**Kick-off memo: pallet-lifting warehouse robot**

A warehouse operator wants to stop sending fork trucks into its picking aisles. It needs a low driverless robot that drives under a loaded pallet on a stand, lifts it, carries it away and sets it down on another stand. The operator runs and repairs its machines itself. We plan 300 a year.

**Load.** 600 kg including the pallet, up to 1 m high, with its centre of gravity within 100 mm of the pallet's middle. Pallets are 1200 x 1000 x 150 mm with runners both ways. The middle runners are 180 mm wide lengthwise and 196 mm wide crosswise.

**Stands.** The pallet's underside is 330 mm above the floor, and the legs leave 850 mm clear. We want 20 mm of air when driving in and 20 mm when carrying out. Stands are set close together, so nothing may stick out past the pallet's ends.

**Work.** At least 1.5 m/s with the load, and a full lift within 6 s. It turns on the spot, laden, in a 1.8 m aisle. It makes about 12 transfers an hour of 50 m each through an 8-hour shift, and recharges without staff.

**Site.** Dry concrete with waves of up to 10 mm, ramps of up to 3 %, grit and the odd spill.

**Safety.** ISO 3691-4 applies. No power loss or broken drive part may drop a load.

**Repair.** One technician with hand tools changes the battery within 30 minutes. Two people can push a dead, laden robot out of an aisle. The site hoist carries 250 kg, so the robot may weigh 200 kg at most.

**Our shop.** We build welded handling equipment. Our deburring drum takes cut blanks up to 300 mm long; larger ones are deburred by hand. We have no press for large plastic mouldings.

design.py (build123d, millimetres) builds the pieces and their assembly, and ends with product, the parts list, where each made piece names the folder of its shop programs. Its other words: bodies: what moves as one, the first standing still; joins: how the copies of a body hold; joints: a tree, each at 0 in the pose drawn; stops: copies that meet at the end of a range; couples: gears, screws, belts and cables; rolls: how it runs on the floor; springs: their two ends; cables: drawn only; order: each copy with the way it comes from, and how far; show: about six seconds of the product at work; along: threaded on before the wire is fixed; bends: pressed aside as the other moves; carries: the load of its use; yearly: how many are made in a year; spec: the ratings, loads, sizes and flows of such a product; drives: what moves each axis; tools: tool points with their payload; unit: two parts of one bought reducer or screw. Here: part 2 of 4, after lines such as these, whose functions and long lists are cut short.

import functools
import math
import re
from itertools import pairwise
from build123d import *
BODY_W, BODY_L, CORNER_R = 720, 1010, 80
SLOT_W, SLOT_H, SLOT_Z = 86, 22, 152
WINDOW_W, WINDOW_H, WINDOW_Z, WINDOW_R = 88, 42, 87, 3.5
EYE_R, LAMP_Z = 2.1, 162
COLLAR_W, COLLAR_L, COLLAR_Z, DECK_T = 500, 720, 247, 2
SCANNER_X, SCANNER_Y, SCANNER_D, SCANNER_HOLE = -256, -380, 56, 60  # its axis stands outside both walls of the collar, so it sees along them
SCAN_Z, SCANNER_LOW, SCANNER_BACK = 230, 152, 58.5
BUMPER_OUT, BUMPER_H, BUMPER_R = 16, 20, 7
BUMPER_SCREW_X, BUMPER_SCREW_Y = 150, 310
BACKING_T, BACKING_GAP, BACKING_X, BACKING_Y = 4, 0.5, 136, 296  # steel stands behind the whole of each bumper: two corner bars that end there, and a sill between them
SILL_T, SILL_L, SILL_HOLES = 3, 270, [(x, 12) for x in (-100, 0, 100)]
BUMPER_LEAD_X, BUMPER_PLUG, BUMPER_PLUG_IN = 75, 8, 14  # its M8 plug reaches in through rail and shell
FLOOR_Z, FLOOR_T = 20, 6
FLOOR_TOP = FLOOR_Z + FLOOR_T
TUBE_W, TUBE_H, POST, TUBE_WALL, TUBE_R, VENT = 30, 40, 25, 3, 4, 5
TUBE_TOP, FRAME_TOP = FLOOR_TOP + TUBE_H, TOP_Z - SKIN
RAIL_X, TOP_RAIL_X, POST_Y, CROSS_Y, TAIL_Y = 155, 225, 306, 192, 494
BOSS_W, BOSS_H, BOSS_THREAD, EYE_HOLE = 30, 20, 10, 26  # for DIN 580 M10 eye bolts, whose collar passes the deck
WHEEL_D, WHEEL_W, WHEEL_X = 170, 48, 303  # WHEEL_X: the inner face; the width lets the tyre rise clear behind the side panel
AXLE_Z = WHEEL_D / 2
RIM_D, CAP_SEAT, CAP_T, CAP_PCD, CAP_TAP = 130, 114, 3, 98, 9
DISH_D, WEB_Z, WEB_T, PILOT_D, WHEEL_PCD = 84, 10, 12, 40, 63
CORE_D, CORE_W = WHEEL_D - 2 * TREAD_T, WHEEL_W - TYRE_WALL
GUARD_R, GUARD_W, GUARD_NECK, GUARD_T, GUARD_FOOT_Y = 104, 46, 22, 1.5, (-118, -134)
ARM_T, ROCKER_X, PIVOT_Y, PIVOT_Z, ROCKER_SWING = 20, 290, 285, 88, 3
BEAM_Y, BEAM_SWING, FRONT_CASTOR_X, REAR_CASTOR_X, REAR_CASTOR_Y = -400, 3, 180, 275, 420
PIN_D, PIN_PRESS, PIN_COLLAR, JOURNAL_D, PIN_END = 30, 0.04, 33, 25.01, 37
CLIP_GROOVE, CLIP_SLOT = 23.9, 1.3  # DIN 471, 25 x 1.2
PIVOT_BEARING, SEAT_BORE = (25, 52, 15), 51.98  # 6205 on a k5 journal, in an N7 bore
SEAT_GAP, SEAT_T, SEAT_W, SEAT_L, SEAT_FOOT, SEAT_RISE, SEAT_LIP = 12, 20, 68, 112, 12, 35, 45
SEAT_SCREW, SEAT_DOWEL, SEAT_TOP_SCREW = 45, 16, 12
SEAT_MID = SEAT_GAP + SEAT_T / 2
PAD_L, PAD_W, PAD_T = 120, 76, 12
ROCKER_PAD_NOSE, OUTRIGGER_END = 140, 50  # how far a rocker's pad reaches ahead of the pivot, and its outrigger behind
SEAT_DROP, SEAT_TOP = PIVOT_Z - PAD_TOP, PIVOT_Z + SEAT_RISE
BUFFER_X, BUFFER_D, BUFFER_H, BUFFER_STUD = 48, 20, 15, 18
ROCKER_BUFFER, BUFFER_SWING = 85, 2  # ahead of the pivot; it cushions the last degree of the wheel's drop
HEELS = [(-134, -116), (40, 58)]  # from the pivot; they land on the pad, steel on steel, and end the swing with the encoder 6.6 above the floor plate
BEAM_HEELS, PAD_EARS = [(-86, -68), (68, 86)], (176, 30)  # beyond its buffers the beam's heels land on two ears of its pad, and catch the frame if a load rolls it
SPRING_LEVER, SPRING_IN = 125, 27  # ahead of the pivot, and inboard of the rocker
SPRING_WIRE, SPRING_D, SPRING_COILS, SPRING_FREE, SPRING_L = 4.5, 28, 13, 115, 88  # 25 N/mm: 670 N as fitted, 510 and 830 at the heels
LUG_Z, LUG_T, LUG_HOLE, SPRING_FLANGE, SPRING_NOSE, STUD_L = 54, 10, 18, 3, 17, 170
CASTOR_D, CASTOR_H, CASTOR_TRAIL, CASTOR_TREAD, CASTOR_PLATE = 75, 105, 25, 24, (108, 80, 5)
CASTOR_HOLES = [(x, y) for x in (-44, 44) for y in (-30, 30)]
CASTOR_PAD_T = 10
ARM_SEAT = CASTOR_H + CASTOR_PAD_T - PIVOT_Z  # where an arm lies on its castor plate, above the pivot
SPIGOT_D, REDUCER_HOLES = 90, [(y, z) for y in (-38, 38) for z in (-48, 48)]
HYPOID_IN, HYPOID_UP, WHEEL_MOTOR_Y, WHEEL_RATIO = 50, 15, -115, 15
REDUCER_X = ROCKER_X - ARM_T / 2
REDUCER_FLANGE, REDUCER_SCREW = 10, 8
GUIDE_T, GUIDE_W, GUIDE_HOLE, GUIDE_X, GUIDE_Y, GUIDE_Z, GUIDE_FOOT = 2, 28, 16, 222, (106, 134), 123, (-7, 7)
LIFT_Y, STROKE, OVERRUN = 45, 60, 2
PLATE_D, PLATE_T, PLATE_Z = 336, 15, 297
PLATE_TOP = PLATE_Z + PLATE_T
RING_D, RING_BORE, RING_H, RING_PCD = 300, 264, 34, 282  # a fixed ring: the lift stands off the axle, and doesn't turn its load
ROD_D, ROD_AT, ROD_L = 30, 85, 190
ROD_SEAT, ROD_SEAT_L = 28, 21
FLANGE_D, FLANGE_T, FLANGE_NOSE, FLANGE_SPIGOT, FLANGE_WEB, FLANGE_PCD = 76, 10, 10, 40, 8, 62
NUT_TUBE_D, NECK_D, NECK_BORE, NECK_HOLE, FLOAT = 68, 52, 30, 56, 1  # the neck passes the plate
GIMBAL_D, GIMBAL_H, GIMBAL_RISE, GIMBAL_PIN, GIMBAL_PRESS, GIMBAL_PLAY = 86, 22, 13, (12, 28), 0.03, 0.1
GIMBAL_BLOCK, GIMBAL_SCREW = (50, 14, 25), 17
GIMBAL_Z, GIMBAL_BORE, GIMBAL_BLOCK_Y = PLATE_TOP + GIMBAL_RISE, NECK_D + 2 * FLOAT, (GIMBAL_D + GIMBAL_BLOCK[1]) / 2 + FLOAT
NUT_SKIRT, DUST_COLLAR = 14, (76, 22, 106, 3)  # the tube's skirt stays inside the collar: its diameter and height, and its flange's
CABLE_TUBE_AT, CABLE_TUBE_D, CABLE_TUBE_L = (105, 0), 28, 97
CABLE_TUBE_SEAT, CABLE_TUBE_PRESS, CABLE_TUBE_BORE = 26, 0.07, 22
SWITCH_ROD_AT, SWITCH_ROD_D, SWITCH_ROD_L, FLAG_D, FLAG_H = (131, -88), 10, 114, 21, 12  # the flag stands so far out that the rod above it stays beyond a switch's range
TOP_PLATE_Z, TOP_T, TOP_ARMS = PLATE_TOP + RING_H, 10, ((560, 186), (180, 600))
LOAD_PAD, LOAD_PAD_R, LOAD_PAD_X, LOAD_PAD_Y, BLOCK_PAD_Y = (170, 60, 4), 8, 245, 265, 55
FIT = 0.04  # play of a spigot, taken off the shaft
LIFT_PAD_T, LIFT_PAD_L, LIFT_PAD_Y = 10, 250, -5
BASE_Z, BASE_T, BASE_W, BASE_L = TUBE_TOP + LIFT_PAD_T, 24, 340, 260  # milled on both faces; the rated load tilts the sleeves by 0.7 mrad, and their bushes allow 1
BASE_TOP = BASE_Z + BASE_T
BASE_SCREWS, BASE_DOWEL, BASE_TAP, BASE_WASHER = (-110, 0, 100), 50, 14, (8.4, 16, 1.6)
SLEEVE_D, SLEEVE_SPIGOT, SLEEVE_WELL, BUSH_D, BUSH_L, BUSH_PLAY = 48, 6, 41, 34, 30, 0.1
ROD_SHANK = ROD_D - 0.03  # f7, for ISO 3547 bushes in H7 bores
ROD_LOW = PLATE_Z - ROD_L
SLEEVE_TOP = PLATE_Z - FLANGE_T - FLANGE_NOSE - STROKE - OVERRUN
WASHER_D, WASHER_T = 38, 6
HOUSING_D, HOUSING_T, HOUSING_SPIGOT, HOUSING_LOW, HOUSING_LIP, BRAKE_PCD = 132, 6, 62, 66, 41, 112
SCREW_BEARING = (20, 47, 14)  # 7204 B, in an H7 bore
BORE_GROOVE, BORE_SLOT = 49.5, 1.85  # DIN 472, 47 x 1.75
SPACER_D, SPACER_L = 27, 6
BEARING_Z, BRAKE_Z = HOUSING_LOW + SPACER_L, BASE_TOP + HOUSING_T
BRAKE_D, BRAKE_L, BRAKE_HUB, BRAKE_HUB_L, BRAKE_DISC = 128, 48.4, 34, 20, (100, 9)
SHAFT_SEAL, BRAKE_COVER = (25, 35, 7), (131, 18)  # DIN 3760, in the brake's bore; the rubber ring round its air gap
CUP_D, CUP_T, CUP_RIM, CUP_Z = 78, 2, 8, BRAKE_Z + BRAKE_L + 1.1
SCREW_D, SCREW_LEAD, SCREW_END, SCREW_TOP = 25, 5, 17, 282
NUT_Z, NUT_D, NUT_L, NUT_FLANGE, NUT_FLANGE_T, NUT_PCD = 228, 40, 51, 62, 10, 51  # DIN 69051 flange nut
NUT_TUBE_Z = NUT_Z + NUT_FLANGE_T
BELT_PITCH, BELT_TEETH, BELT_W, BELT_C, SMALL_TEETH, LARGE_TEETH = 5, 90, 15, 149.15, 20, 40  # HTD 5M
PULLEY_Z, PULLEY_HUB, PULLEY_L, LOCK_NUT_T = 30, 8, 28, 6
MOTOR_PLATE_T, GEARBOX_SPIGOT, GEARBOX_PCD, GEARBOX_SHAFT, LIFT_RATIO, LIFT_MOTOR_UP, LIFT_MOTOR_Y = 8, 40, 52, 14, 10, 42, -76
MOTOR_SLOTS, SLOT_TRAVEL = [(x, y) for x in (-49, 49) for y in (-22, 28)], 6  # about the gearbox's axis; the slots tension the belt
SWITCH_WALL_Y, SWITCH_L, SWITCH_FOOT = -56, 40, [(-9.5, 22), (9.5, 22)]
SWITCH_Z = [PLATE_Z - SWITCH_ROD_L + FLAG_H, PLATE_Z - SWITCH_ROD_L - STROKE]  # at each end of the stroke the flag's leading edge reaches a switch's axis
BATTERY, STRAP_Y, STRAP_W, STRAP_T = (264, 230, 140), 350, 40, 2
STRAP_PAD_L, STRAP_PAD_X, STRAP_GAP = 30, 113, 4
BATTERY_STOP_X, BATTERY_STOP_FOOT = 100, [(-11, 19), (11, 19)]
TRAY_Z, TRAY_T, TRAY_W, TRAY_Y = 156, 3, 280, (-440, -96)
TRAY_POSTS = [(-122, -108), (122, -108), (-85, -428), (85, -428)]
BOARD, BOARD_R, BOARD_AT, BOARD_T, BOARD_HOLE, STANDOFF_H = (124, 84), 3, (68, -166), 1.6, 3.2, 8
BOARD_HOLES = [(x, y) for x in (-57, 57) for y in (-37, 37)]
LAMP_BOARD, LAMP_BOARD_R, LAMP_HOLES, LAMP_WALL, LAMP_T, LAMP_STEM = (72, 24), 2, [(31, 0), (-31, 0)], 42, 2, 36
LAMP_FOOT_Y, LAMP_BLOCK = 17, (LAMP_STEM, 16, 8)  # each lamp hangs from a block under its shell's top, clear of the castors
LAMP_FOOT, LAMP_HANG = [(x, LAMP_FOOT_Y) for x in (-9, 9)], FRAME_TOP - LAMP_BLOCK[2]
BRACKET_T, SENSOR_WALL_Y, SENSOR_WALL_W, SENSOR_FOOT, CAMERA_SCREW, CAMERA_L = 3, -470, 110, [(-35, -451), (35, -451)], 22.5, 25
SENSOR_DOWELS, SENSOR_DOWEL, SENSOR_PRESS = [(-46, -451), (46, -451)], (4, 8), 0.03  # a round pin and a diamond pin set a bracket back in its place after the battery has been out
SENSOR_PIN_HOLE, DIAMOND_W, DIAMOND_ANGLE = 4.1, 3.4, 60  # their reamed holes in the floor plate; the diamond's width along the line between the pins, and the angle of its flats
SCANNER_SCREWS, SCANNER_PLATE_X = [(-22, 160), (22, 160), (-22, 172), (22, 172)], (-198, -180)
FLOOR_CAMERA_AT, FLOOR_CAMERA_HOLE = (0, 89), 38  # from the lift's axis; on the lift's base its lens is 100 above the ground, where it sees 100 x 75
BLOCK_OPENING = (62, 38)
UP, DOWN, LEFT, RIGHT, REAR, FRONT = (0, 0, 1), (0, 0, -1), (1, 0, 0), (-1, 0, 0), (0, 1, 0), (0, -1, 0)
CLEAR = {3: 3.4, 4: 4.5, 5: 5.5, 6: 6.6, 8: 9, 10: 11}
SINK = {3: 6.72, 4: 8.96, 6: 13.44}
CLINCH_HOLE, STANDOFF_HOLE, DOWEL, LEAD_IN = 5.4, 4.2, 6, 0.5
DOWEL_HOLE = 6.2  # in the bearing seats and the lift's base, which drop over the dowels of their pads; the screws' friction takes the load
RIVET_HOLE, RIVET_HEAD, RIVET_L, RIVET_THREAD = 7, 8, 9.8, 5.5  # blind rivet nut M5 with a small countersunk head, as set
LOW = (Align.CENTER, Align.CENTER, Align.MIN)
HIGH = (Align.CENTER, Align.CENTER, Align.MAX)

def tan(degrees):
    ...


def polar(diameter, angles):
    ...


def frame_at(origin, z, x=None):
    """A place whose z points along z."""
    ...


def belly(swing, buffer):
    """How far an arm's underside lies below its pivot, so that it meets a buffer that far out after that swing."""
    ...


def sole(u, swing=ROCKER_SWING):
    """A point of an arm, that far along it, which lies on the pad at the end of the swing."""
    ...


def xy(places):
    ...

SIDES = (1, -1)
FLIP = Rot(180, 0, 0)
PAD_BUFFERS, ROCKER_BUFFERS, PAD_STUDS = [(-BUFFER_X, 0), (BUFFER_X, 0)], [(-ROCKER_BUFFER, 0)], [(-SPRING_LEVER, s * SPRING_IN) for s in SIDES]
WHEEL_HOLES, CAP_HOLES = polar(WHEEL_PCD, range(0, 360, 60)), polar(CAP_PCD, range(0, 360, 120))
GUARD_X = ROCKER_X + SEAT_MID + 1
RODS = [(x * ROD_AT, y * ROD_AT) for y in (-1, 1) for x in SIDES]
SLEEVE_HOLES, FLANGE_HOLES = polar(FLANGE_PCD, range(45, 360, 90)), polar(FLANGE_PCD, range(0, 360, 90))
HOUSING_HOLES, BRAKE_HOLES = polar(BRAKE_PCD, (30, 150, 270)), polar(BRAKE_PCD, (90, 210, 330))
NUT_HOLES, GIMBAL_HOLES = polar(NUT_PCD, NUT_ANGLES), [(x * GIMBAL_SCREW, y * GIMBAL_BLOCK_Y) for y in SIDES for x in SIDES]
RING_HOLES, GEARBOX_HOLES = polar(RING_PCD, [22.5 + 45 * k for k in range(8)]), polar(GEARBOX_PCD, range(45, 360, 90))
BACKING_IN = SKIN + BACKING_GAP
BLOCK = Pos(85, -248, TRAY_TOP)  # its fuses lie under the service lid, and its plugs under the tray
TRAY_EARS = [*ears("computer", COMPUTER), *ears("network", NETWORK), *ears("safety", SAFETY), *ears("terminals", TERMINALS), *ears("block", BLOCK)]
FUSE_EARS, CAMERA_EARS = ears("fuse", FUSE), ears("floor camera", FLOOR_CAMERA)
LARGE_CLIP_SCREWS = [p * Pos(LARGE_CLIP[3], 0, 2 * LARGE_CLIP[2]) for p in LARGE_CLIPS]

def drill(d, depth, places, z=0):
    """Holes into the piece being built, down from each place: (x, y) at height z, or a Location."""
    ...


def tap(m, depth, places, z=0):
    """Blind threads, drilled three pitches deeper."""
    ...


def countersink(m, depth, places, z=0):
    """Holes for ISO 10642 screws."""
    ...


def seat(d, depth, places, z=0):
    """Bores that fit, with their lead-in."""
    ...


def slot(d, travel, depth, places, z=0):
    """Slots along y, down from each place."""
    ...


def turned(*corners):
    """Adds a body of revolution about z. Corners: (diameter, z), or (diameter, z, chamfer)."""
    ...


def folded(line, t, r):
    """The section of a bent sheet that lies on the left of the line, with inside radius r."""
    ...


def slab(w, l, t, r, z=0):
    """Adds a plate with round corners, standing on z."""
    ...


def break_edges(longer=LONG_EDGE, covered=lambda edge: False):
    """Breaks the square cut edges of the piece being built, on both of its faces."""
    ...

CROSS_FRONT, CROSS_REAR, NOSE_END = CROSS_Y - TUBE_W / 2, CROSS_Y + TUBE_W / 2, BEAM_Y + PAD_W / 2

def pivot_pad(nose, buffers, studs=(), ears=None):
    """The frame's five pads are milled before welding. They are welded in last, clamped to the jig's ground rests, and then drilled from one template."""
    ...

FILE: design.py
def make_seat_pad():
    return pivot_pad(PAD_L / 2, PAD_BUFFERS, ears=PAD_EARS)


def make_rocker_pad():  # tapped for the spring's stud on both sides, so that it serves left and right
    return pivot_pad(ROCKER_PAD_NOSE, ROCKER_BUFFERS, PAD_STUDS)


LIFT_PAD_SCREWS, LIFT_PAD_DOWEL = [(0, y - LIFT_PAD_Y) for y in BASE_SCREWS], (0, BASE_DOWEL - LIFT_PAD_Y)


def make_lift_pad():
    with BuildPart() as pad:
        slab(TUBE_W - 2 * TUBE_R, LIFT_PAD_L, LIFT_PAD_T, 3)
        drill(8, LIFT_PAD_T, LIFT_PAD_SCREWS, LIFT_PAD_T)
        drill(DOWEL, LIFT_PAD_T, [LIFT_PAD_DOWEL], LIFT_PAD_T)
    return pad.part


BACKING_PATH = [(BODY_W / 2 - BACKING_IN - BACKING_T / 2, -BACKING_Y), (BACKING_X, BACKING_IN + BACKING_T / 2 - BODY_L / 2)]
BACKING_R = CORNER_R - BACKING_T  # on its middle line; the leaning shell clears its corner
BACKING_TAPS = [frame_at((BODY_W / 2 - BACKING_IN, -BUMPER_SCREW_Y, 0), LEFT), frame_at((BUMPER_SCREW_X, BACKING_IN - BODY_L / 2, 0), FRONT)]


def make_corner_bar():
    """Stands on the floor plate behind the skirt, and takes a bump from the bumper's rail into the frame."""
    side, end = BACKING_PATH
    with BuildPart() as bar:
        with BuildLine() as middle:
            FilletPolyline(side, (side[0], end[1]), end, radius=BACKING_R)
        with BuildSketch(Plane.XZ.offset(BACKING_Y)) as section:
            with Locations((side[0], 0)):
                Rectangle(BACKING_T, BUMPER_H)
        sweep(section.sketch, middle.wire())
        drill(4, BACKING_T, BACKING_TAPS)
    return bar.part


SILL_PLUG = frame_at((BUMPER_LEAD_X, 0, BUMPER_H / 2), FRONT)


def make_sill():
    """Backs the middle of a bumper. It is screwed down, since the battery slides out here."""
    with BuildPart() as sill:
        with BuildSketch(Plane.YZ):
            Rectangle(BUMPER_H, SILL_T, align=Align.MIN)
            Rectangle(SILL_T, BUMPER_H, align=Align.MIN)
        extrude(amount=SILL_L / 2, both=True)
        drill(CLEAR[5], SILL_T, SILL_HOLES, SILL_T)
        drill(BUMPER_PLUG + 2, SILL_T, [SILL_PLUG])
    return sill.part


# ======== Running gear ========
def make_wheel_hub():
    face, cap = WEB_Z + WEB_T, WHEEL_W - CAP_T
    with BuildPart() as hub:
        turned((DISH_D, 0, 1), (CORE_D, 0), (CORE_D, CORE_W, 1), (RIM_D, CORE_W), (RIM_D, WHEEL_W), (CAP_SEAT, WHEEL_W, LEAD_IN), (CAP_SEAT, cap), (DISH_D, cap, LEAD_IN), (DISH_D, face), (PILOT_D, face), (PILOT_D, WEB_Z, LEAD_IN), (DISH_D, WEB_Z))
        drill(CLEAR[8], WEB_T, WHEEL_HOLES, face)
        tap(3, CAP_TAP, CAP_HOLES, cap)
    return hub.part


def make_tyre():  # polyurethane, 80 Shore A for its grip, on the blasted and primed rim
    with BuildPart() as tyre:
        turned((CORE_D, 0), (WHEEL_D, 0, 3), (WHEEL_D, WHEEL_W, 3), (RIM_D, WHEEL_W), (RIM_D, CORE_W), (CORE_D, CORE_W, 1))
    return tyre.part


def make_hub_cap():
    with BuildPart() as cap:
        Cylinder(CAP_SEAT / 2 - 0.3, CAP_T, align=LOW)
        countersink(3, CAP_T, CAP_HOLES, CAP_T)
    return cap.part


GUARD_TOP_SCREWS = [PIVOT_Y + s * SEAT_TOP_SCREW for s in SIDES]


def dust_guard(side):
    top, knee = AXLE_Z + GUARD_R, GUARD_R * tan(22.5)
    step = top - SEAT_TOP
    line = [(min(GUARD_FOOT_Y) - 8, FLOOR_TOP), (-GUARD_R, FLOOR_TOP), (-GUARD_R, AXLE_Z + knee), (-knee, top), (knee + 6, top), (knee + 6 + step, SEAT_TOP), (max(GUARD_TOP_SCREWS) + 8, SEAT_TOP)]
    with BuildPart() as guard:
        extrude(Plane.YZ.offset(-GUARD_NECK / 2) * folded(line, GUARD_T, GUARD_T), GUARD_W, dir=LEFT)
        with Locations((GUARD_NECK / 2, -GUARD_R + 5, 0)):  # it passes the side panel's flange
            Box(GUARD_W, 60, FLOOR_TOP + 16, align=(Align.MIN, Align.MAX, Align.MIN), mode=Mode.SUBTRACT)
        drill(CLEAR[4], GUARD_T, [(0, y) for y in GUARD_FOOT_Y], FLOOR_TOP + GUARD_T)
        drill(CLEAR[4], GUARD_T, [(ROCKER_X + SEAT_MID - GUARD_X, y) for y in GUARD_TOP_SCREWS], SEAT_TOP + GUARD_T)
        if side < 0:
            mirror(about=Plane.YZ, mode=Mode.REPLACE)
    return guard.part


def make_left_guard():
    return dust_guard(1)


def make_right_guard():
    return dust_guard(-1)


AXLE = (-PIVOT_Y, AXLE_Z - PIVOT_Z)  # on the rocker, seen from its pivot
ROCKER_HOLES = [(AXLE[0] + y, AXLE[1] + z) for y, z in REDUCER_HOLES]
ROCKER_CLAMP, BEAM_CLAMP = [(48, 8)], [(-80, 15), (80, 15)]  # holes to clamp an arm by, and to hang it for coating


def arm(outline, sharp=()):
    """Adds a cranked plate about its pivot, with the pin's bore."""
    with BuildSketch(Plane.XY.offset(-ARM_T / 2)) as side:
        with BuildLine():
            Polyline(*outline, close=True)
        make_face()
        fillet([v for v in side.vertices() if all(math.dist((v.X, v.Y), p) > 0.01 for p in sharp)], 6)
    extrude(side.sketch, ARM_T, dir=UP)
    break_edges()
    seat(PIN_D, ARM_T, [(0, 0)], ARM_T / 2)


def make_rocker():
    u, v, low, knee, tip = *AXLE, -belly(BUFFER_SWING, ROCKER_BUFFER), REAR_CASTOR_Y - PIVOT_Y - 47, REAR_CASTOR_Y - PIVOT_Y + 38
    heels = [p for a, b in HEELS for p in ((a, low), sole(a), sole(b), (b, low))]
    with BuildPart() as rocker:
        arm([(u - 60, v - 60), (u + 54, v - 60), (u + 66, low), *heels, (knee, ARM_SEAT), (tip, ARM_SEAT), (tip, ARM_SEAT + 16), (knee - 22, ARM_SEAT + 28), (20, 30), (u + 110, 30), (u + 56, v + 60), (u - 60, v + 60)],
            sharp=[sole(end) for heel in HEELS for end in heel])
        seat(SPIGOT_D, ARM_T, [AXLE], ARM_T / 2)
        drill(8, ARM_T, ROCKER_HOLES, ARM_T / 2)
        drill(CLEAR[8], ARM_T, ROCKER_CLAMP, ARM_T / 2)
    return rocker.part


def make_spring_lug():  # welded to a rocker's inner face
    with BuildPart() as lug:
        with BuildSketch():
            Circle(SPRING_D / 2)
            Rectangle(SPRING_IN - ARM_T / 2, SPRING_D, align=(Align.MIN, Align.CENTER))
        extrude(amount=LUG_T)
        drill(LUG_HOLE, LUG_T, [(0, 0)], LUG_T)
    return lug.part


SPRING_SEAT_BORE, SPRING_SEAT_SPIGOT, SPRING_SEAT_NOSE, SPRING_CAP_NOSE = 14, 6, 6, 40


def make_spring_seat():  # pressed into the lug; its bore swings clear of the stud
    spigot, low, top = LUG_HOLE + PIN_PRESS, -SPRING_FLANGE - SPRING_SEAT_SPIGOT, SPRING_SEAT_NOSE
    with BuildPart() as seat_:
        turned((SPRING_SEAT_BORE, low), (spigot, low, LEAD_IN), (spigot, -SPRING_FLANGE), (SPRING_D, -SPRING_FLANGE), (SPRING_D, 0), (SPRING_NOSE, 0), (SPRING_NOSE, top, LEAD_IN), (SPRING_SEAT_BORE, top))
    return seat_.part


def make_spring_cap():  # under the stud's nut, which sets the preload; its long nose guides the spring
    with BuildPart() as cap:
        turned((CLEAR[8], -SPRING_CAP_NOSE), (SPRING_NOSE, -SPRING_CAP_NOSE, 1), (SPRING_NOSE, 0), (SPRING_D, 0), (SPRING_D, SPRING_FLANGE, LEAD_IN), (CLEAR[8], SPRING_FLANGE))
    return cap.part


def make_rocker_spring():  # presses the drive wheel on the ground with 200 N more, and takes as much off the castor
    with BuildPart() as spring:
        Cylinder(SPRING_D / 2, SPRING_L, align=LOW)
        drill(SPRING_D - 2 * SPRING_WIRE, SPRING_L, [(0, 0)], SPRING_L)
    return spring.part


def make_castor_beam():
    tip, (inner, outer) = FRONT_CASTOR_X + 45, BEAM_HEELS[1]
    half = [(inner, -belly(BUFFER_SWING, BUFFER_X)), sole(inner, BEAM_SWING), sole(outer, BEAM_SWING), (116, ARM_SEAT), (tip, ARM_SEAT), (tip, ARM_SEAT + 15), (105, ARM_SEAT + 28), (45, 30)]
    with BuildPart() as beam:
        arm([*half, *[(-x, y) for x, y in half[::-1]]], sharp=[sole(end, BEAM_SWING) for heel in BEAM_HEELS for end in heel])
        drill(CLEAR[8], ARM_T, BEAM_CLAMP, ARM_T / 2)
    return beam.part


def make_castor_plate():
    with BuildPart() as plate:
        slab(CASTOR_PLATE[0] + 4, CASTOR_PLATE[1] + 4, CASTOR_PAD_T, 10)
        drill(8, CASTOR_PAD_T, CASTOR_HOLES, CASTOR_PAD_T)
    return plate.part


def make_pivot_pin():
    outer = SEAT_GAP + SEAT_T
    inner = outer - PIVOT_BEARING[2]
    end = [(JOURNAL_D, inner), (JOURNAL_D, outer), (CLIP_GROOVE, outer), (CLIP_GROOVE, outer + CLIP_SLOT), (JOURNAL_D, outer + CLIP_SLOT), (JOURNAL_D, PIN_END, 1), (0, PIN_END)]
    with BuildPart() as pin:
        turned(*[(d, -z, *c) for d, z, *c in end[::-1]], (PIN_D + PIN_PRESS, -inner, 1), (PIN_D + PIN_PRESS, ARM_T / 2), (PIN_COLLAR, ARM_T / 2), (PIN_COLLAR, inner, LEAD_IN), *end)
    return pin.part


SEAT_SOLE = [[frame_at((s * x, -SEAT_DROP, SEAT_T / 2), FRONT) for s in SIDES] for x in (SEAT_SCREW, SEAT_DOWEL)]
SEAT_CROWN = [frame_at((s * SEAT_TOP_SCREW, SEAT_RISE, SEAT_T / 2), REAR) for s in SIDES]
SEAT_DOWEL_DEPTH, SEAT_TAP_DEPTH, SEAT_CORNER, SEAT_SPOT = 9, 5.5, 10, 17


def make_bearing_seat():
    with BuildPart() as block:
        with BuildSketch() as outline:
            with Locations((0, -SEAT_DROP)):
                Rectangle(SEAT_L, SEAT_FOOT + 1, align=(Align.CENTER, Align.MIN))
                Rectangle(SEAT_W, SEAT_DROP + SEAT_RISE, align=(Align.CENTER, Align.MIN))
            chamfer(outline.vertices().group_by(Axis.Y)[-1], SEAT_CORNER)
            fillet([v for v in outline.vertices().group_by(Axis.Y)[1] if abs(v.X) < SEAT_L / 2 - 1], 2)
        extrude(amount=SEAT_T)
        drill(SEAT_LIP, SEAT_T, [(0, 0)], SEAT_T)
        seat(SEAT_BORE, PIVOT_BEARING[2], [(0, 0)], SEAT_T)
        drill(CLEAR[10], SEAT_FOOT, SEAT_SOLE[0])
        drill(SEAT_SPOT, 1, [p * Pos(0, 0, -SEAT_FOOT) for p in SEAT_SOLE[0]])  # spot faces
        drill(DOWEL_HOLE, SEAT_DOWEL_DEPTH, SEAT_SOLE[1])
        drill(DOWEL_HOLE - 0.2, SEAT_DOWEL_DEPTH + 1, SEAT_SOLE[1])
        tap(4, SEAT_TAP_DEPTH, SEAT_CROWN)
    return block.part


GUIDE_SCREWS = [(x, CROSS_Y) for x in GUIDE_FOOT]


def make_cable_guide():  # stands on the cross beam
    line = [(min(GUIDE_Y) - GUIDE_W / 2, GUIDE_Z), (CROSS_FRONT, GUIDE_Z), (CROSS_FRONT, TUBE_TOP), (CROSS_REAR - TUBE_R, TUBE_TOP)]
    with BuildPart() as guide:
        extrude(Plane.YZ * folded(line, GUIDE_T, GUIDE_T), GUIDE_W / 2, both=True)
        drill(GUIDE_HOLE, GUIDE_T, [(0, y) for y in GUIDE_Y], GUIDE_Z + GUIDE_T)
        drill(CLEAR[4], GUIDE_T, GUIDE_SCREWS, TUBE_TOP + GUIDE_T)
    return guide.part


# ======== Lift, fixed pieces ========
BASE_TAPS = {
    6: [*HOUSING_HOLES, *BRAKE_HOLES, *[(x + u, y + v) for x, y in RODS for u, v in SLEEVE_HOLES]],
    5: [(x, y - LIFT_Y) for x, y in xy(LARGE_CLIP_SCREWS)],
    4: [*[(SWITCH_ROD_AT[0] + x, SWITCH_WALL_Y + y) for x, y in SWITCH_FOOT], *[(x, y - LIFT_Y) for x, y in xy(CAMERA_EARS)]],
}
MOTOR_TAPS = [Pos(x, y - BELT_C) * FLIP for x, y in MOTOR_SLOTS]
BASE_HOLES, BASE_DOWELS = [(s * RAIL_X, y) for s in SIDES for y in BASE_SCREWS], [(s * RAIL_X, BASE_DOWEL) for s in SIDES]
BASE_CLAMP = [(s * 45, 0) for s in SIDES]  # holes to hold it by while its edges are faced


def make_lift_base():
    with BuildPart() as base:
        with BuildSketch() as outline:
            Rectangle(BASE_W, BASE_L)
            with Locations((0, -BELT_C)):
                Rectangle(126, 76)  # two ears carry the motor plate
                Rectangle(72, 76, mode=Mode.SUBTRACT)
            fillet(outline.vertices(), 6)
            with Locations(*[(s * 100, 0) for s in SIDES]):
                RectangleRounded(56, 52, 12, mode=Mode.SUBTRACT)
        extrude(amount=BASE_T)
        seat(HOUSING_SPIGOT, BASE_T, [(0, 0)], BASE_T)
        seat(SLEEVE_D, BASE_T, RODS, BASE_T)
        drill(CLEAR[8], BASE_T, BASE_HOLES + BASE_CLAMP, BASE_T)
        drill(DOWEL_HOLE, BASE_T, BASE_DOWELS, BASE_T)
        drill(FLOOR_CAMERA_HOLE, BASE_T, [FLOOR_CAMERA_AT], BASE_T)
        for m, places in BASE_TAPS.items():
            tap(m, BASE_TAP, places, BASE_T)
        tap(6, BASE_TAP, MOTOR_TAPS)
    return base.part


def make_motor_plate():
    with BuildPart() as plate:
        slab(120, 80, MOTOR_PLATE_T, 8)
        seat(GEARBOX_SPIGOT, MOTOR_PLATE_T, [(0, 0)], MOTOR_PLATE_T)
        drill(CLEAR[5], MOTOR_PLATE_T, GEARBOX_HOLES, MOTOR_PLATE_T)
        slot(CLEAR[6], SLOT_TRAVEL, MOTOR_PLATE_T, MOTOR_SLOTS, MOTOR_PLATE_T)
    return plate.part


GROOVE_Z = BEARING_Z + 2 * SCREW_BEARING[2]


def make_screw_housing():
    """Holds the screw's pair of bearings; the brake's disc rubs on its top."""
    bore, spigot = SCREW_BEARING[1], HOUSING_SPIGOT - FIT
    with BuildPart() as housing:
        turned((HOUSING_LIP, HOUSING_LOW), (spigot, HOUSING_LOW, 1), (spigot, BASE_TOP), (HOUSING_D, BASE_TOP, LEAD_IN), (HOUSING_D, BRAKE_Z, LEAD_IN), (bore, BRAKE_Z, LEAD_IN),
               (bore, GROOVE_Z + BORE_SLOT), (BORE_GROOVE, GROOVE_Z + BORE_SLOT), (BORE_GROOVE, GROOVE_Z), (bore, GROOVE_Z), (bore, BEARING_Z), (HOUSING_LIP, BEARING_Z))
        countersink(6, HOUSING_T, HOUSING_HOLES, BRAKE_Z)
        drill(CLEAR[6], HOUSING_T, BRAKE_HOLES, BRAKE_Z)
    return housing.part


def make_drip_cup():
    """Clamped under the screw's shoulder, it catches the grease that runs down; the brake's seal runs on its hub."""
    bore, low, floor = SCREW_BEARING[0] + FIT, BRAKE_Z + BRAKE_HUB_L, CUP_Z + CUP_T
    with BuildPart() as cup:
        turned((bore, low, 0.3), (SHAFT_SEAL[0], low, 0.8), (SHAFT_SEAL[0], CUP_Z), (CUP_D, CUP_Z, LEAD_IN), (CUP_D, floor + CUP_RIM, 0.3), (CUP_D - 2 * CUP_T, floor + CUP_RIM, 0.3), (CUP_D - 2 * CUP_T, floor), (bore, floor, LEAD_IN))
    return cup.part


def make_spacer():
    bore = SCREW_BEARING[0] + 0.2
    with BuildPart() as spacer:
        turned((bore, 0, 0.3), (SPACER_D, 0, 0.3), (SPACER_D, SPACER_L, 0.3), (bore, SPACER_L, 0.3))
    return spacer.part


def make_guide_sleeve():
    low, flange, stop = BASE_TOP - SLEEVE_SPIGOT, BASE_TOP + FLANGE_T, ROD_LOW + OVERRUN
    with BuildPart() as sleeve:
        turned((SLEEVE_WELL, low, LEAD_IN), (SLEEVE_D - FIT, low, LEAD_IN), (SLEEVE_D - FIT, BASE_TOP), (FLANGE_D, BASE_TOP, LEAD_IN), (FLANGE_D, flange, LEAD_IN), (SLEEVE_D, flange),
               (SLEEVE_D, SLEEVE_TOP, 1), (BUSH_D, SLEEVE_TOP, LEAD_IN), (BUSH_D, stop, 0.3), (SLEEVE_WELL, stop))
        drill(CLEAR[6], FLANGE_T, SLEEVE_HOLES, flange)
    return sleeve.part


def angle_bracket(width, height, foot, t):
    """Adds an upright whose outer face lies on y = 0, with its foot toward +y."""
    extrude(Plane.YZ * folded([(0, height), (0, 0), (foot, 0)], t, t), width / 2, both=True)

def make_switch_bracket():
    with BuildPart() as bracket:
        angle_bracket(30, SWITCH_Z[0] - BASE_TOP + 12, 30, BRACKET_T)
        slot(12.5, 4, BRACKET_T, [frame_at((0, 0, z - BASE_TOP), FRONT, LEFT) for z in SWITCH_Z])  # each switch is set to trip at its end of the stroke
        drill(CLEAR[4], BRACKET_T, SWITCH_FOOT, BRACKET_T)
    return bracket.part


# ======== Lift, carriage and fixture ========
ROD_TAP = 22


def make_guide_rod():
    neck, step = ROD_SEAT + PIN_PRESS, ROD_L - ROD_SEAT_L
    with BuildPart() as rod:
        turned((0, 0), (ROD_SHANK, 0, 1), (ROD_SHANK, step), (neck, step), (neck, ROD_L, 1), (0, ROD_L))
        tap(10, ROD_TAP, [Pos(0, 0, ROD_L), FLIP])
    return rod.part


def make_rod_flange():
    nose, spigot = -FLANGE_T - FLANGE_NOSE, FLANGE_SPIGOT - FIT
    with BuildPart() as flange:
        turned((ROD_SEAT, nose, LEAD_IN), (41, nose), (49, -FLANGE_T), (FLANGE_D, -FLANGE_T, 1), (FLANGE_D, 0, LEAD_IN), (spigot, 0), (spigot, FLANGE_WEB, LEAD_IN), (CLEAR[10], FLANGE_WEB), (CLEAR[10], 0), (ROD_SEAT, 0))
        drill(CLEAR[6], FLANGE_T, FLANGE_HOLES)
    return flange.part


def make_stop_washer():
    with BuildPart() as washer:
        Cylinder(WASHER_D / 2, WASHER_T, align=LOW)
        drill(CLEAR[10], WASHER_T, [(0, 0)], WASHER_T)
    return washer.part


NUT_TUBE_TAP, NECK_TOP = 13, PLATE_TOP + GIMBAL_BLOCK[2]
NECK_HOLES = [frame_at((s * NECK_D / 2, 0, GIMBAL_Z), (s, 0, 0)) for s in SIDES]


def make_nut_tube():
    hem, shoulder = NUT_TUBE_Z - NUT_SKIRT, PLATE_Z - FLOAT
    with BuildPart() as tube_:
        turned((NUT_D, NUT_TUBE_Z, LEAD_IN), (NUT_FLANGE + 1, NUT_TUBE_Z), (NUT_FLANGE + 1, hem, LEAD_IN), (NUT_TUBE_D, hem, 1), (NUT_TUBE_D, shoulder, LEAD_IN), (NECK_D, shoulder), (NECK_D, NECK_TOP, 1),
               (NECK_BORE, NECK_TOP), (NECK_BORE, SCREW_TOP), (NUT_D, SCREW_TOP))
        tap(6, NUT_TUBE_TAP, [Pos(*p, NUT_TUBE_Z) * FLIP for p in NUT_HOLES])
        drill(GIMBAL_PIN[0] + GIMBAL_PLAY, NECK_D / 2, NECK_HOLES)  # greased
    return tube_.part


GIMBAL_WAYS, GIMBAL_PROUD = (REAR, FRONT, LEFT, RIGHT), (13, 13, 1, 1)  # two pins stand out into the blocks, and two reach in into the neck
GIMBAL_SEATS = [frame_at(Vector(way) * GIMBAL_D / 2, way) for way in GIMBAL_WAYS]


def make_gimbal_ring():
    low, top = -GIMBAL_H / 2, GIMBAL_H / 2
    with BuildPart() as gimbal:
        turned((GIMBAL_BORE, low, LEAD_IN), (GIMBAL_D, low, LEAD_IN), (GIMBAL_D, top, LEAD_IN), (GIMBAL_BORE, top, LEAD_IN))
        drill(GIMBAL_PIN[0] - GIMBAL_PRESS, GIMBAL_D / 2, GIMBAL_SEATS)
    return gimbal.part


GIMBAL_BLOCK_HOLES, GIMBAL_BLOCK_BORE = [(s * GIMBAL_SCREW, 0) for s in SIDES], frame_at((0, -GIMBAL_BLOCK[1] / 2, GIMBAL_RISE), FRONT)


def make_gimbal_block():
    _, w, h = GIMBAL_BLOCK
    with BuildPart() as block:
        Box(*GIMBAL_BLOCK, align=LOW)
        drill(GIMBAL_PIN[0] + GIMBAL_PLAY, w, [GIMBAL_BLOCK_BORE])  # greased
        drill(CLEAR[6], h, GIMBAL_BLOCK_HOLES, h)
    return block.part


def make_cable_tube():
    neck = CABLE_TUBE_SEAT + CABLE_TUBE_PRESS
    with BuildPart() as tube_:
        turned((CABLE_TUBE_BORE, -CABLE_TUBE_L, 1), (CABLE_TUBE_D, -CABLE_TUBE_L, LEAD_IN), (CABLE_TUBE_D, 0), (neck, 0), (neck, PLATE_T, LEAD_IN), (CABLE_TUBE_BORE, PLATE_T, LEAD_IN))
    return tube_.part


SWITCH_ROD_TAP = 12


def make_switch_rod():
    flag = FLAG_H - SWITCH_ROD_L
    with BuildPart() as rod:
        turned((0, -SWITCH_ROD_L), (FLAG_D, -SWITCH_ROD_L, LEAD_IN), (FLAG_D, flag, LEAD_IN), (SWITCH_ROD_D, flag), (SWITCH_ROD_D, 0, LEAD_IN), (0, 0))
        tap(5, SWITCH_ROD_TAP, [(0, 0)])
    return rod.part


PLATE_TAPS = [*RING_HOLES, *GIMBAL_HOLES, *[(x + u, y + v) for x, y in RODS for u, v in FLANGE_HOLES]]
PLATE_SEATS = {FLANGE_SPIGOT: RODS, CABLE_TUBE_SEAT: [CABLE_TUBE_AT]}


def make_lift_plate():
    """Built with its underside up, where all its spigots enter."""
    with BuildPart() as plate:
        Cylinder(PLATE_D / 2, PLATE_T, align=LOW)
        chamfer(plate.edges().filter_by(GeomType.CIRCLE), LEAD_IN)
        for d, places in PLATE_SEATS.items():
            seat(d, PLATE_T, [(x, -y) for x, y in places], PLATE_T)
        drill(6, PLATE_T, PLATE_TAPS, PLATE_T)
        drill(NECK_HOLE, PLATE_T, [(0, 0)], PLATE_T)
        drill(CLEAR[5], PLATE_T, [(SWITCH_ROD_AT[0], -SWITCH_ROD_AT[1])], PLATE_T)
    return plate.part


def make_spacer_ring():
    with BuildPart() as ring:
        turned((RING_BORE, 0, LEAD_IN), (RING_D, 0, 1), (RING_D, RING_H, 1), (RING_BORE, RING_H, LEAD_IN))
        drill(CLEAR[6], RING_H, RING_HOLES, RING_H)
    return ring.part


def make_top_plate():  # a cross that lies under the pallet's middle block and runners
    with BuildPart() as plate:
        with BuildSketch() as outline:
            for w, l in TOP_ARMS:
                Rectangle(w, l)
            Circle(RING_D / 2 + 6)
            fillet(outline.vertices(), 15)
        extrude(amount=TOP_T)
        break_edges()
        countersink(6, TOP_T, RING_HOLES, TOP_T)
        drill(12, TOP_T, [CABLE_TUBE_AT], TOP_T)
    return plate.part


def make_load_pad():
    with BuildPart() as pad:
        slab(*LOAD_PAD, LOAD_PAD_R)
    return pad.part


# ======== Carriers of the electrics ========
def make_battery_strap():
    x, top, foot = BATTERY[0] / 2 + 2, FLOOR_TOP + BATTERY[2] + STRAP_GAP, RAIL_X + 12
    with BuildPart() as strap:
        extrude(Plane.XZ * folded([(-foot, TUBE_TOP), (-x, TUBE_TOP), (-x, top), (x, top), (x, TUBE_TOP), (foot, TUBE_TOP)], STRAP_T, STRAP_T), STRAP_W / 2, both=True)
        drill(CLEAR[5], STRAP_T, [(s * RAIL_X, 0) for s in SIDES], TUBE_TOP + STRAP_T)
    return strap.part


def make_battery_stop():
    with BuildPart() as stop:
        angle_bracket(40, 30, 30, BRACKET_T)
        slot(CLEAR[5], 4, BRACKET_T, BATTERY_STOP_FOOT, BRACKET_T)  # it is pushed up to the battery
    return stop.part


def make_tray():
    with BuildPart() as tray:
        with BuildSketch():
            with Locations((0, sum(TRAY_Y) / 2)):
                RectangleRounded(TRAY_W, TRAY_Y[1] - TRAY_Y[0], 10)
            with Locations(*xy([BLOCK])):
                RectangleRounded(*BLOCK_OPENING, 2, mode=Mode.SUBTRACT)
        extrude(amount=TRAY_T)
        drill(CLEAR[5], TRAY_T, TRAY_POSTS, TRAY_T)
        drill(CLINCH_HOLE, TRAY_T, xy(TRAY_EARS), TRAY_T)
        drill(STANDOFF_HOLE, TRAY_T, [(BOARD_AT[0] + x, BOARD_AT[1] + y) for x, y in BOARD_HOLES], TRAY_T)
    return tray.part


BRACKET_PINS, BRACKET_PIN_HOLE = [(x, y - SENSOR_WALL_Y) for x, y in SENSOR_DOWELS], SENSOR_DOWEL[0] - SENSOR_PRESS


def make_sensor_bracket():
    with BuildPart() as bracket:
        angle_bracket(SENSOR_WALL_W, SLOT_Z - FLOOR_TOP + 14, 28, BRACKET_T)
        drill(CLEAR[3], BRACKET_T, [frame_at((s * CAMERA_SCREW, 0, z - FLOOR_TOP), FRONT) for s in SIDES for z in (SLOT_Z, WINDOW_Z)])
        drill(CLEAR[5], BRACKET_T, [(x, y - SENSOR_WALL_Y) for x, y in SENSOR_FOOT], BRACKET_T)
        drill(BRACKET_PIN_HOLE, BRACKET_T, BRACKET_PINS, BRACKET_T)
    return bracket.part


def make_lamp_bracket():
    middle = LAMP_HANG - LAMP_Z
    with BuildPart() as bracket:
        angle_bracket(LAMP_STEM, middle, 25, LAMP_T)
        with BuildSketch(Plane.XZ):
            with Locations((0, middle)):
                RectangleRounded(LAMP_BOARD[0] + 4, LAMP_BOARD[1], 4)
        extrude(amount=-LAMP_T)
        drill(STANDOFF_HOLE, LAMP_T, [frame_at((x, 0, middle), FRONT) for x, _ in LAMP_HOLES])
        drill(CLEAR[4], LAMP_T, LAMP_FOOT, LAMP_T)
    return bracket.part


LAMP_BLOCK_HOLES = [(x, 0) for x, _ in LAMP_FOOT]


def make_lamp_block():
    with BuildPart() as block:
        slab(*LAMP_BLOCK, 3)
        drill(4, LAMP_BLOCK[2], LAMP_BLOCK_HOLES, LAMP_BLOCK[2])
    return block.part


def make_scanner_plate():
    """Drawn as it is seen from the front; its slots let the scanner be levelled."""
    left, right = SCANNER_X - 30, max(SCANNER_PLATE_X) + 10
    with BuildPart() as plate:
        with BuildSketch():
            with Locations(((left + right) / 2, (SCANNER_LOW + FRAME_TOP - 2) / 2)):
                RectangleRounded(right - left, FRAME_TOP - 2 - SCANNER_LOW, 4)
            with Locations(*[(x, FRAME_TOP - POST / 2) for x in SCANNER_PLATE_X]):
                SlotCenterToCenter(3, CLEAR[5], rotation=90, mode=Mode.SUBTRACT)
        extrude(amount=BRACKET_T)
        drill(CLEAR[4], BRACKET_T, [(SCANNER_X + x, z) for x, z in SCANNER_SCREWS], BRACKET_T)
    return plate.part


def make_control_board():
    with BuildPart() as board:
        slab(*BOARD, BOARD_T, BOARD_R)
        drill(BOARD_HOLE, BOARD_T, BOARD_HOLES, BOARD_T)
    return board.part


def make_lamp_board():
    with BuildPart() as board:
        slab(*LAMP_BOARD, BOARD_T, LAMP_BOARD_R)
        drill(BOARD_HOLE, BOARD_T, LAMP_HOLES, BOARD_T)
    return board.part


# ======== Standard parts ========
def socket(m_across, z, depth):
    with BuildSketch(Plane.XY.offset(z)) as hexagon:
        RegularPolygon(m_across / 2, 6, major_radius=False)
    extrude(hexagon.sketch, -depth, mode=Mode.SUBTRACT)


@functools.cache
def cap_screw(m, length):  # ISO 4762
    head, key = {3: (5.5, 2.5), 4: (7, 3), 5: (8.5, 4), 6: (10, 5), 8: (13, 6), 10: (16, 8)}[m]
    with BuildPart() as screw:
        turned((0, -length), (m, -length, 0.4), (m, 0), (head, 0), (head, m, m / 10), (0, m))
        socket(key, m, 0.55 * m)
    return screw.part


@functools.cache
def button_screw(m, length):  # ISO 7380
    head, key = {3: (5.7, 2), 4: (7.6, 2.5), 5: (9.5, 3), 10: (17.5, 6)}[m]
    with BuildPart() as screw:
        turned((0, -length), (m, -length, 0.4), (m, 0), (head, 0), (head, 0.08 * m), (0.78 * head, 0.36 * m), (0.46 * head, 0.55 * m), (0, 0.55 * m))
        socket(key, 0.55 * m, 0.33 * m)
    return screw.part


@functools.cache
def sunk_screw(m, length):  # ISO 10642
    with BuildPart() as screw:
        turned((0, -length), (m, -length, 0.4), (m, (m - SINK[m]) / 2), (SINK[m], 0), (0, 0))
        socket({3: 2, 4: 2.5, 6: 4}[m], 0, 0.44 * m)
    return screw.part


def ring(bore, outside, length, edge=0.3):
    with BuildPart() as piece:
        turned((bore, 0, edge), (outside, 0, edge), (outside, length, edge), (bore, length, edge))
    return piece.part


def bearing_rings(bore, outside, width):
    return ring(bore, bore + 8.6, width), ring(bore + 9.2, outside, width)


def make_dowel(d=DOWEL, length=16):  # ISO 2338
    with BuildPart() as pin:
        turned((0, 0), (d, 0, d / 10), (d, length, d / 10), (0, length))
    return pin.part


def make_diamond_pin():
    """Round where it is pressed in. Below, only two lands bear, square to the line between the pins: it clocks the bracket, and leaves their distance free."""
    d, length = SENSOR_DOWEL
    with BuildPart() as pin:
        add(make_dowel(d, length))
        with BuildSketch():
            Circle(d)
            Polygon(*[(x * DIAMOND_W / 2, y * DIAMOND_W / 2 * tan(DIAMOND_ANGLE)) for x, y in ((1, 0), (0, 1), (-1, 0), (0, -1))], align=None, mode=Mode.SUBTRACT)
        extrude(amount=length - BRACKET_T, mode=Mode.SUBTRACT)
    return pin.part


def make_gimbal_pin():  # ISO 8735; its outer end, with the thread to draw it by, lies on z = 0
    d, length = GIMBAL_PIN
    with BuildPart() as pin:
        turned((0, -length), (d, -length, 1), (d, 0, LEAD_IN), (0, 0))
        tap(6, 12, [(0, 0)])
    return pin.part


def make_spring_stud():  # threaded rod M8
    with BuildPart() as stud:
        turned((0, -STUD_L), (8, -STUD_L, 0.6), (8, 0), (0, 0))
    return stud.part


def make_spring_nut():  # ISO 7040, M8
    with BuildPart() as nut:
        add(thin_nut(8, 13, 6.8))
        turned((8, 6.8), (12.2, 6.8), (10.4, 9.2), (8, 9.2))
    return nut.part


def make_clinch_nut():
    with BuildPart() as nut:
        turned((4, -0.9), (CLINCH_HOLE, -0.9), (CLINCH_HOLE, 0), (7.9, 0), (7.9, 2), (4, 2))
    return nut.part


def make_rivet_nut():  # the collar that it folds behind the wall is left out
    with BuildPart() as nut:
        turned((5, -RIVET_L), (RIVET_HOLE, -RIVET_L, 0.4), (RIVET_HOLE, -LEAD_IN), (RIVET_HEAD, 0), (5.6, 0), (5.6, RIVET_THREAD - RIVET_L), (5, RIVET_THREAD - RIVET_L))
    return nut.part


def make_standoff():  # self-clinching, M3 x 8
    return ring(3, STANDOFF_HOLE, STANDOFF_H, 0.1)


def make_shaft_circlip():  # DIN 471, 25 x 1.2
    inner = CLIP_GROOVE / 2
    with BuildPart() as clip:
        with BuildSketch():
            with Locations((0, 0.6)):
                Circle(inner + 2.4)
            with Locations((0, -inner - 1)):
                RectangleRounded(12, 5.6, 1)
            Circle(inner, mode=Mode.SUBTRACT)
            Rectangle(4.2, 2 * inner, align=(Align.CENTER, Align.MAX), mode=Mode.SUBTRACT)
        extrude(amount=1.2)
        drill(2, 1.2, [(s * 4.1, -inner - 1.8) for s in SIDES], 1.2)
    return clip.part


def make_bore_circlip():  # DIN 472, 47 x 1.75
    outer = BORE_GROOVE / 2
    with BuildPart() as clip:
        with BuildSketch():
            Circle(outer)
            with Locations((0, -0.9)):
                Circle(outer - 3.5, mode=Mode.SUBTRACT)
            with Locations((0, 3.9 - outer)):
                RectangleRounded(17.4, 5, 1)
            Circle(outer, mode=Mode.INTERSECT)
            Rectangle(7.3, 2 * outer, align=(Align.CENTER, Align.MAX), mode=Mode.SUBTRACT)
        extrude(amount=1.75)
        drill(2.5, 1.75, [(s * 6.2, 4.2 - outer) for s in SIDES], 1.75)
    return clip.part


def keyway(d, width, length, z, mode=Mode.SUBTRACT):
    """A DIN 6885 keyway in a shaft along z, open toward +x; with Mode.ADD, the key itself."""
    with BuildSketch(Plane.YZ.offset(d / 2 - {5: 3, 6: 3.5}[width])) as slot:
        with Locations((0, z)):
            SlotOverall(length, width, rotation=90)
    extrude(slot.sketch, width, mode=mode)


def hub_bore(d, width, length):
    """A keyed bore along z, from z = 0 up."""
    Cylinder(d / 2, length, align=LOW, mode=Mode.SUBTRACT)
    Box(d / 2 + {5: 2.3, 6: 2.8}[width], width, length, align=(Align.MIN, Align.CENTER, Align.MIN), mode=Mode.SUBTRACT)


def parallel_key(d, width, length):
    with BuildPart() as key:
        keyway(d, width, length, 0, Mode.ADD)
    return key.part


def thin_nut(bore, across, height):
    with BuildPart() as nut:
        with BuildSketch():
            RegularPolygon(across / 2, 6, major_radius=False)
            Circle(bore / 2, mode=Mode.SUBTRACT)
        extrude(amount=height)
    return nut.part


def make_tray_post():
    with BuildPart() as post:
        with BuildSketch():
            RegularPolygon(4, 6, major_radius=False)
        extrude(amount=TRAY_Z - FLOOR_TOP)
        Cylinder(2.5, FLOOR_T, align=HIGH)
        drill(5, 12, [(0, 0)], TRAY_Z - FLOOR_TOP)
    return post.part


def make_buffer():
    with BuildPart() as buffer:
        turned((0, -BUFFER_STUD), (6, -BUFFER_STUD, 0.4), (6, 0), (BUFFER_D, 0), (BUFFER_D, BUFFER_H), (0, BUFFER_H))
    return buffer.part


def make_grommet():
    with BuildPart() as grommet:
        turned((12, -2), (GUIDE_HOLE, -2), (17.6, 0), (GUIDE_HOLE, 0), (GUIDE_HOLE, GUIDE_T), (21, GUIDE_T), (21, GUIDE_T + 2, 1), (12, GUIDE_T + 2))
    return grommet.part


def make_hole_plug():
    with BuildPart() as plug:
        turned((0, 0), (EYE_HOLE - 3, 0), (EYE_HOLE - 3, -4.5), (EYE_HOLE - 0.6, -4.5), (EYE_HOLE + 1, -DECK_T), (EYE_HOLE, -DECK_T), (EYE_HOLE, 0), (EYE_HOLE + 4, 0), (EYE_HOLE + 4, 1.5, 1), (0, 1.5))
    return plug.part


def p_clip(bore, width, band, reach, hole):
    """Closed; the cable runs along y, and the screw stands at +x."""
    with BuildPart() as clip:
        with BuildSketch(Plane.XZ):
            Rectangle(reach + width / 2, 2 * band, align=Align.MIN)
            with Locations((0, bore / 2 + band)):
                Circle(bore / 2 + band)
                Circle(bore / 2, mode=Mode.SUBTRACT)
        extrude(amount=width / 2, both=True)
        drill(hole, 2 * band, [(reach, 0)], 2 * band)
    return clip.part


def make_strap_pad():  # 6 thick as sold, drawn as the strap squeezes it, by a third
    with BuildPart() as pad:
        Box(STRAP_PAD_L, STRAP_W, STRAP_GAP, align=HIGH)
    return pad.part


# ======== Bought units: castor ========
CASTOR_AXLE = CASTOR_D / 2 - CASTOR_H


def make_castor_top():
    with BuildPart() as top:
        slab(*CASTOR_PLATE, 8, -CASTOR_PLATE[2])
        turned((48.4, -5), (70, -5), (70, -17, 2), (40.4, -17), (40.4, -13), (48.4, -13))  # the ball race
        drill(CLEAR[8], CASTOR_PLATE[2], CASTOR_HOLES)
    return top.part


def make_castor_fork():
    inside = CASTOR_TREAD + 3
    with BuildPart() as fork:
        turned((0, -23), (72, -23), (72, -17.1, 1), (40, -17.1), (40, -12.9), (48, -12.9), (48, -5.1), (0, -5.1))
        for x in (inside, -inside - 5):
            with BuildSketch(Plane.YZ.offset(x)):
                Polygon((-15, -22), (CASTOR_TRAIL - 10, CASTOR_AXLE - 8), (CASTOR_TRAIL + 12.5, CASTOR_AXLE + 3), (15, -22), align=None)
                with Locations((CASTOR_TRAIL, CASTOR_AXLE)):
                    Circle(13)
            extrude(amount=5)
        with Locations(Location((0, CASTOR_TRAIL, CASTOR_AXLE), (0, 90, 0))):
            Cylinder(6, 2 * inside)
            Cylinder(9, 3.6)
    return fork.part


def make_castor_wheel():
    w = CASTOR_TREAD / 2
    with BuildPart() as wheel:
        turned((12.1, -w), (30, -w), (34, 3 - w), (52, 3 - w), (56, -w), (CASTOR_D, -w, 2), (CASTOR_D, w, 2), (56, w), (52, w - 3), (34, w - 3), (30, w), (12.1, w))
    return wheel.part


# ======== Bought units: servo gearmotors ========
# Along z from the motor's flange: frame size, length of the stator, of the brake, of the encoder.
WHEEL_SERVO, LIFT_SERVO = (80, 100, 38, 27), (60, 76, 0, 24)


def servo_socket(servo, encoder):
    """Where the power plug, or the encoder's, ends; its cable leaves toward the flange."""
    size, stator, brake, cap = servo
    return Pos(size / 2 + 8, 14 if encoder else -14, stator + brake + cap - 28 if encoder else stator - 36)


def servo_stator(servo):
    size, length = servo[:2]
    with BuildPart() as stator:
        with BuildSketch() as outline:
            Rectangle(size, size)
            chamfer(outline.vertices(), size / 6)
        extrude(amount=length)
        slab(size, size, 9, 6)
        with Locations(*[(x, y, 9) for x, y in polar({80: 90, 60: 70}[size], range(45, 360, 90))]):
            Cylinder(size / 20, 4, align=LOW)  # the heads of its screws
        with Locations(servo_socket(servo, False)):
            Box(18, 16, 26, align=LOW)
        drill(size / 4 + 0.2, length, [(0, 0)], length)
        drill(size / 2 + 1, length - 26, [(0, 0)], length - 12)
    return stator.part


def make_wheel_brake():
    size, stator, length, _ = WHEEL_SERVO
    with BuildPart() as brake:
        turned((size / 4 + 0.2, stator), (size - 2, stator), (size - 2, stator + length), (size / 4 + 0.2, stator + length), (size / 4 + 0.2, stator + 12), (58, stator + 12), (58, stator + 5), (size / 4 + 0.2, stator + 5))
    return brake.part


def servo_encoder(servo):
    size, stator, brake, length = servo
    start = stator + brake
    with BuildPart() as cap:
        turned((size - 14, start), (size - 4, start), (size - 4, start + length, 3), (0, start + length), (0, start + length - 6), (size - 14, start + length - 6))
        with Locations(servo_socket(servo, True)):
            Box(16, 12, 24, align=LOW)
        with Locations((size / 2 - 2, 14, start + 6)):
            Box(12, 12, 12, align=LOW)
    return cap.part


def servo_rotor(servo, reach):
    """Shaft, magnets, brake disc and code disc, with the pinion that reaches into the gearing."""
    size, stator, brake, _ = servo
    shaft, end = size / 4, stator + brake
    disc = [(shaft, stator + 6), (56, stator + 6), (56, stator + 11), (shaft, stator + 11)] if brake else []
    with BuildPart() as rotor:
        turned((0, -reach), (shaft - 4, -reach), (shaft + 4, 20 - reach), (shaft, 20 - reach), (shaft, 15), (size / 2, 15), (size / 2, stator - 13), (shaft, stator - 13), *disc,
               (shaft, end + 8), (size / 2, end + 8), (size / 2, end + 10), (0, end + 10))
    return rotor.part


OUTPUT_D, CROWN_X = 80, 12.5 - HYPOID_IN  # the crown wheel's face lies just beside the pinion


def wheel_reducer(side):
    """About the axle, from the rocker's inner face; x points to the wheel."""
    axle, neck = Plane.YZ, Plane((-HYPOID_IN, 0, HYPOID_UP), x_dir=LEFT, z_dir=FRONT)
    with BuildPart() as case:
        with BuildSketch(axle):
            RectangleRounded(96, 116, 10)
        extrude(amount=-REDUCER_FLANGE)
        with BuildSketch(axle.offset(16)):
            Circle((SPIGOT_D - FIT) / 2)
        extrude(amount=-104)
        chamfer(case.edges().filter_by(GeomType.CIRCLE).sort_by(Axis.X)[-1], 1)
        with BuildSketch(neck):
            Circle(26)
        extrude(amount=-WHEEL_MOTOR_Y)
        with BuildSketch(neck.offset(-WHEEL_MOTOR_Y)):
            RectangleRounded(WHEEL_SERVO[0], WHEEL_SERVO[0], 6)
        extrude(amount=-22)
        drill(CLEAR[REDUCER_SCREW], REDUCER_FLANGE, [frame_at((0, y, z), LEFT) for y, z in REDUCER_HOLES])
        drill(OUTPUT_D + 0.4, 6, [frame_at((16, 0, 0), LEFT)])  # lip seal
        drill(45.1, 96, [frame_at((16, 0, 0), LEFT)])  # taper roller bearings
        drill(78, 46, [frame_at((-24, 0, 0), LEFT)])
        drill(25, -WHEEL_MOTOR_Y - 10, [neck.offset(-WHEEL_MOTOR_Y).location])
        if side < 0:
            mirror(about=Plane.YZ, mode=Mode.REPLACE)
    return case.part


def make_reducer_output():
    """Along the wheel's axis, from the wheel's inner face."""
    zero = REDUCER_X - WHEEL_X
    with BuildPart() as output:
        turned((0, zero - 79.9), (45, zero - 79.9), (45, zero - 70.5), (16, zero - 69), (16, zero + CROWN_X), (76, zero + CROWN_X), (76, zero - 24.1), (45, zero - 24.1), (45, zero + 10.1), (OUTPUT_D, zero + 10.1),
               (OUTPUT_D, WEB_Z, 1), (PILOT_D - FIT, WEB_Z), (PILOT_D - FIT, WEB_Z + 6, 1), (0, WEB_Z + 6))
        drill(8, 16, WHEEL_HOLES, WEB_Z)
    return output.part


def make_lift_gearbox():
    neck = Plane((0, 0, LIFT_MOTOR_UP), x_dir=LEFT, z_dir=FRONT)
    with BuildPart() as case:
        slab(62, 62, 72, 6)
        turned((0, -12), (GEARBOX_SPIGOT - FIT, -12, 1), (GEARBOX_SPIGOT - FIT, 0), (0, 0))
        with BuildSketch(neck):
            Circle(29)
        extrude(amount=-LIFT_MOTOR_Y)
        with BuildSketch(neck.offset(-LIFT_MOTOR_Y)):
            RectangleRounded(LIFT_SERVO[0], LIFT_SERVO[0], 6)
        extrude(amount=-16)
        drill(17.1, 78, [(0, 0)], 66)
        drill(48, 40, [(0, 0)], 56)
        drill(20, -LIFT_MOTOR_Y - 10, [neck.offset(-LIFT_MOTOR_Y).location])
        drill(5, 12, [Pos(*p) * FLIP for p in GEARBOX_HOLES])
    return case.part


KEY_Z = PULLEY_Z + PULLEY_L / 2 - 1


def make_lift_output():
    low, crown, shoulder = PULLEY_Z - BASE_Z, LIFT_MOTOR_UP - 9, PULLEY_Z + PULLEY_L - BASE_Z
    with BuildPart() as output:
        turned((0, low), (GEARBOX_SHAFT, low, LEAD_IN), (GEARBOX_SHAFT, shoulder), (17, shoulder), (17, 16.1), (46, 16.1), (46, crown), (17, crown), (17, 65.9), (0, 65.9))
        keyway(GEARBOX_SHAFT, 5, 20, KEY_Z - BASE_Z)
    return output.part


# ======== Bought units: screw, brake and belt ========
SHOULDER_OF_SCREW, LOCK_NUT_Z = CUP_Z + CUP_T, HOUSING_LOW - LOCK_NUT_T


def make_ball_screw():
    journal, end = SCREW_BEARING[0], PULLEY_Z + PULLEY_L
    with BuildPart() as screw:
        turned((0, PULLEY_Z), (SCREW_END, PULLEY_Z, LEAD_IN), (SCREW_END, end), (journal, end, LEAD_IN), (journal, SHOULDER_OF_SCREW), (SCREW_D, SHOULDER_OF_SCREW), (SCREW_D, SCREW_TOP, 1), (0, SCREW_TOP))
        keyway(SCREW_END, 5, 20, KEY_Z)
        keyway(journal, 6, 14, BRAKE_Z + BRAKE_HUB_L / 2)
    return screw.part


def make_ball_nut():
    with BuildPart() as nut:
        turned((SCREW_D + 0.1, 0), (NUT_FLANGE, 0, LEAD_IN), (NUT_FLANGE, NUT_FLANGE_T), (NUT_D - FIT, NUT_FLANGE_T), (NUT_D - FIT, NUT_L, 1), (SCREW_D + 0.1, NUT_L))
        Box(NUT_FLANGE, 48, NUT_L, align=LOW, mode=Mode.INTERSECT)
        drill(CLEAR[6], NUT_FLANGE_T, NUT_HOLES, NUT_FLANGE_T)
    return nut.part


def make_lock_nut():  # DIN 981 KM4
    with BuildPart() as nut:
        turned((SCREW_BEARING[0], 0), (32, 0, LEAD_IN), (32, 4), (26, LOCK_NUT_T), (SCREW_BEARING[0], LOCK_NUT_T))
        with PolarLocations(16, 4):
            Box(4, 4, LOCK_NUT_T, align=LOW, mode=Mode.SUBTRACT)
    return nut.part
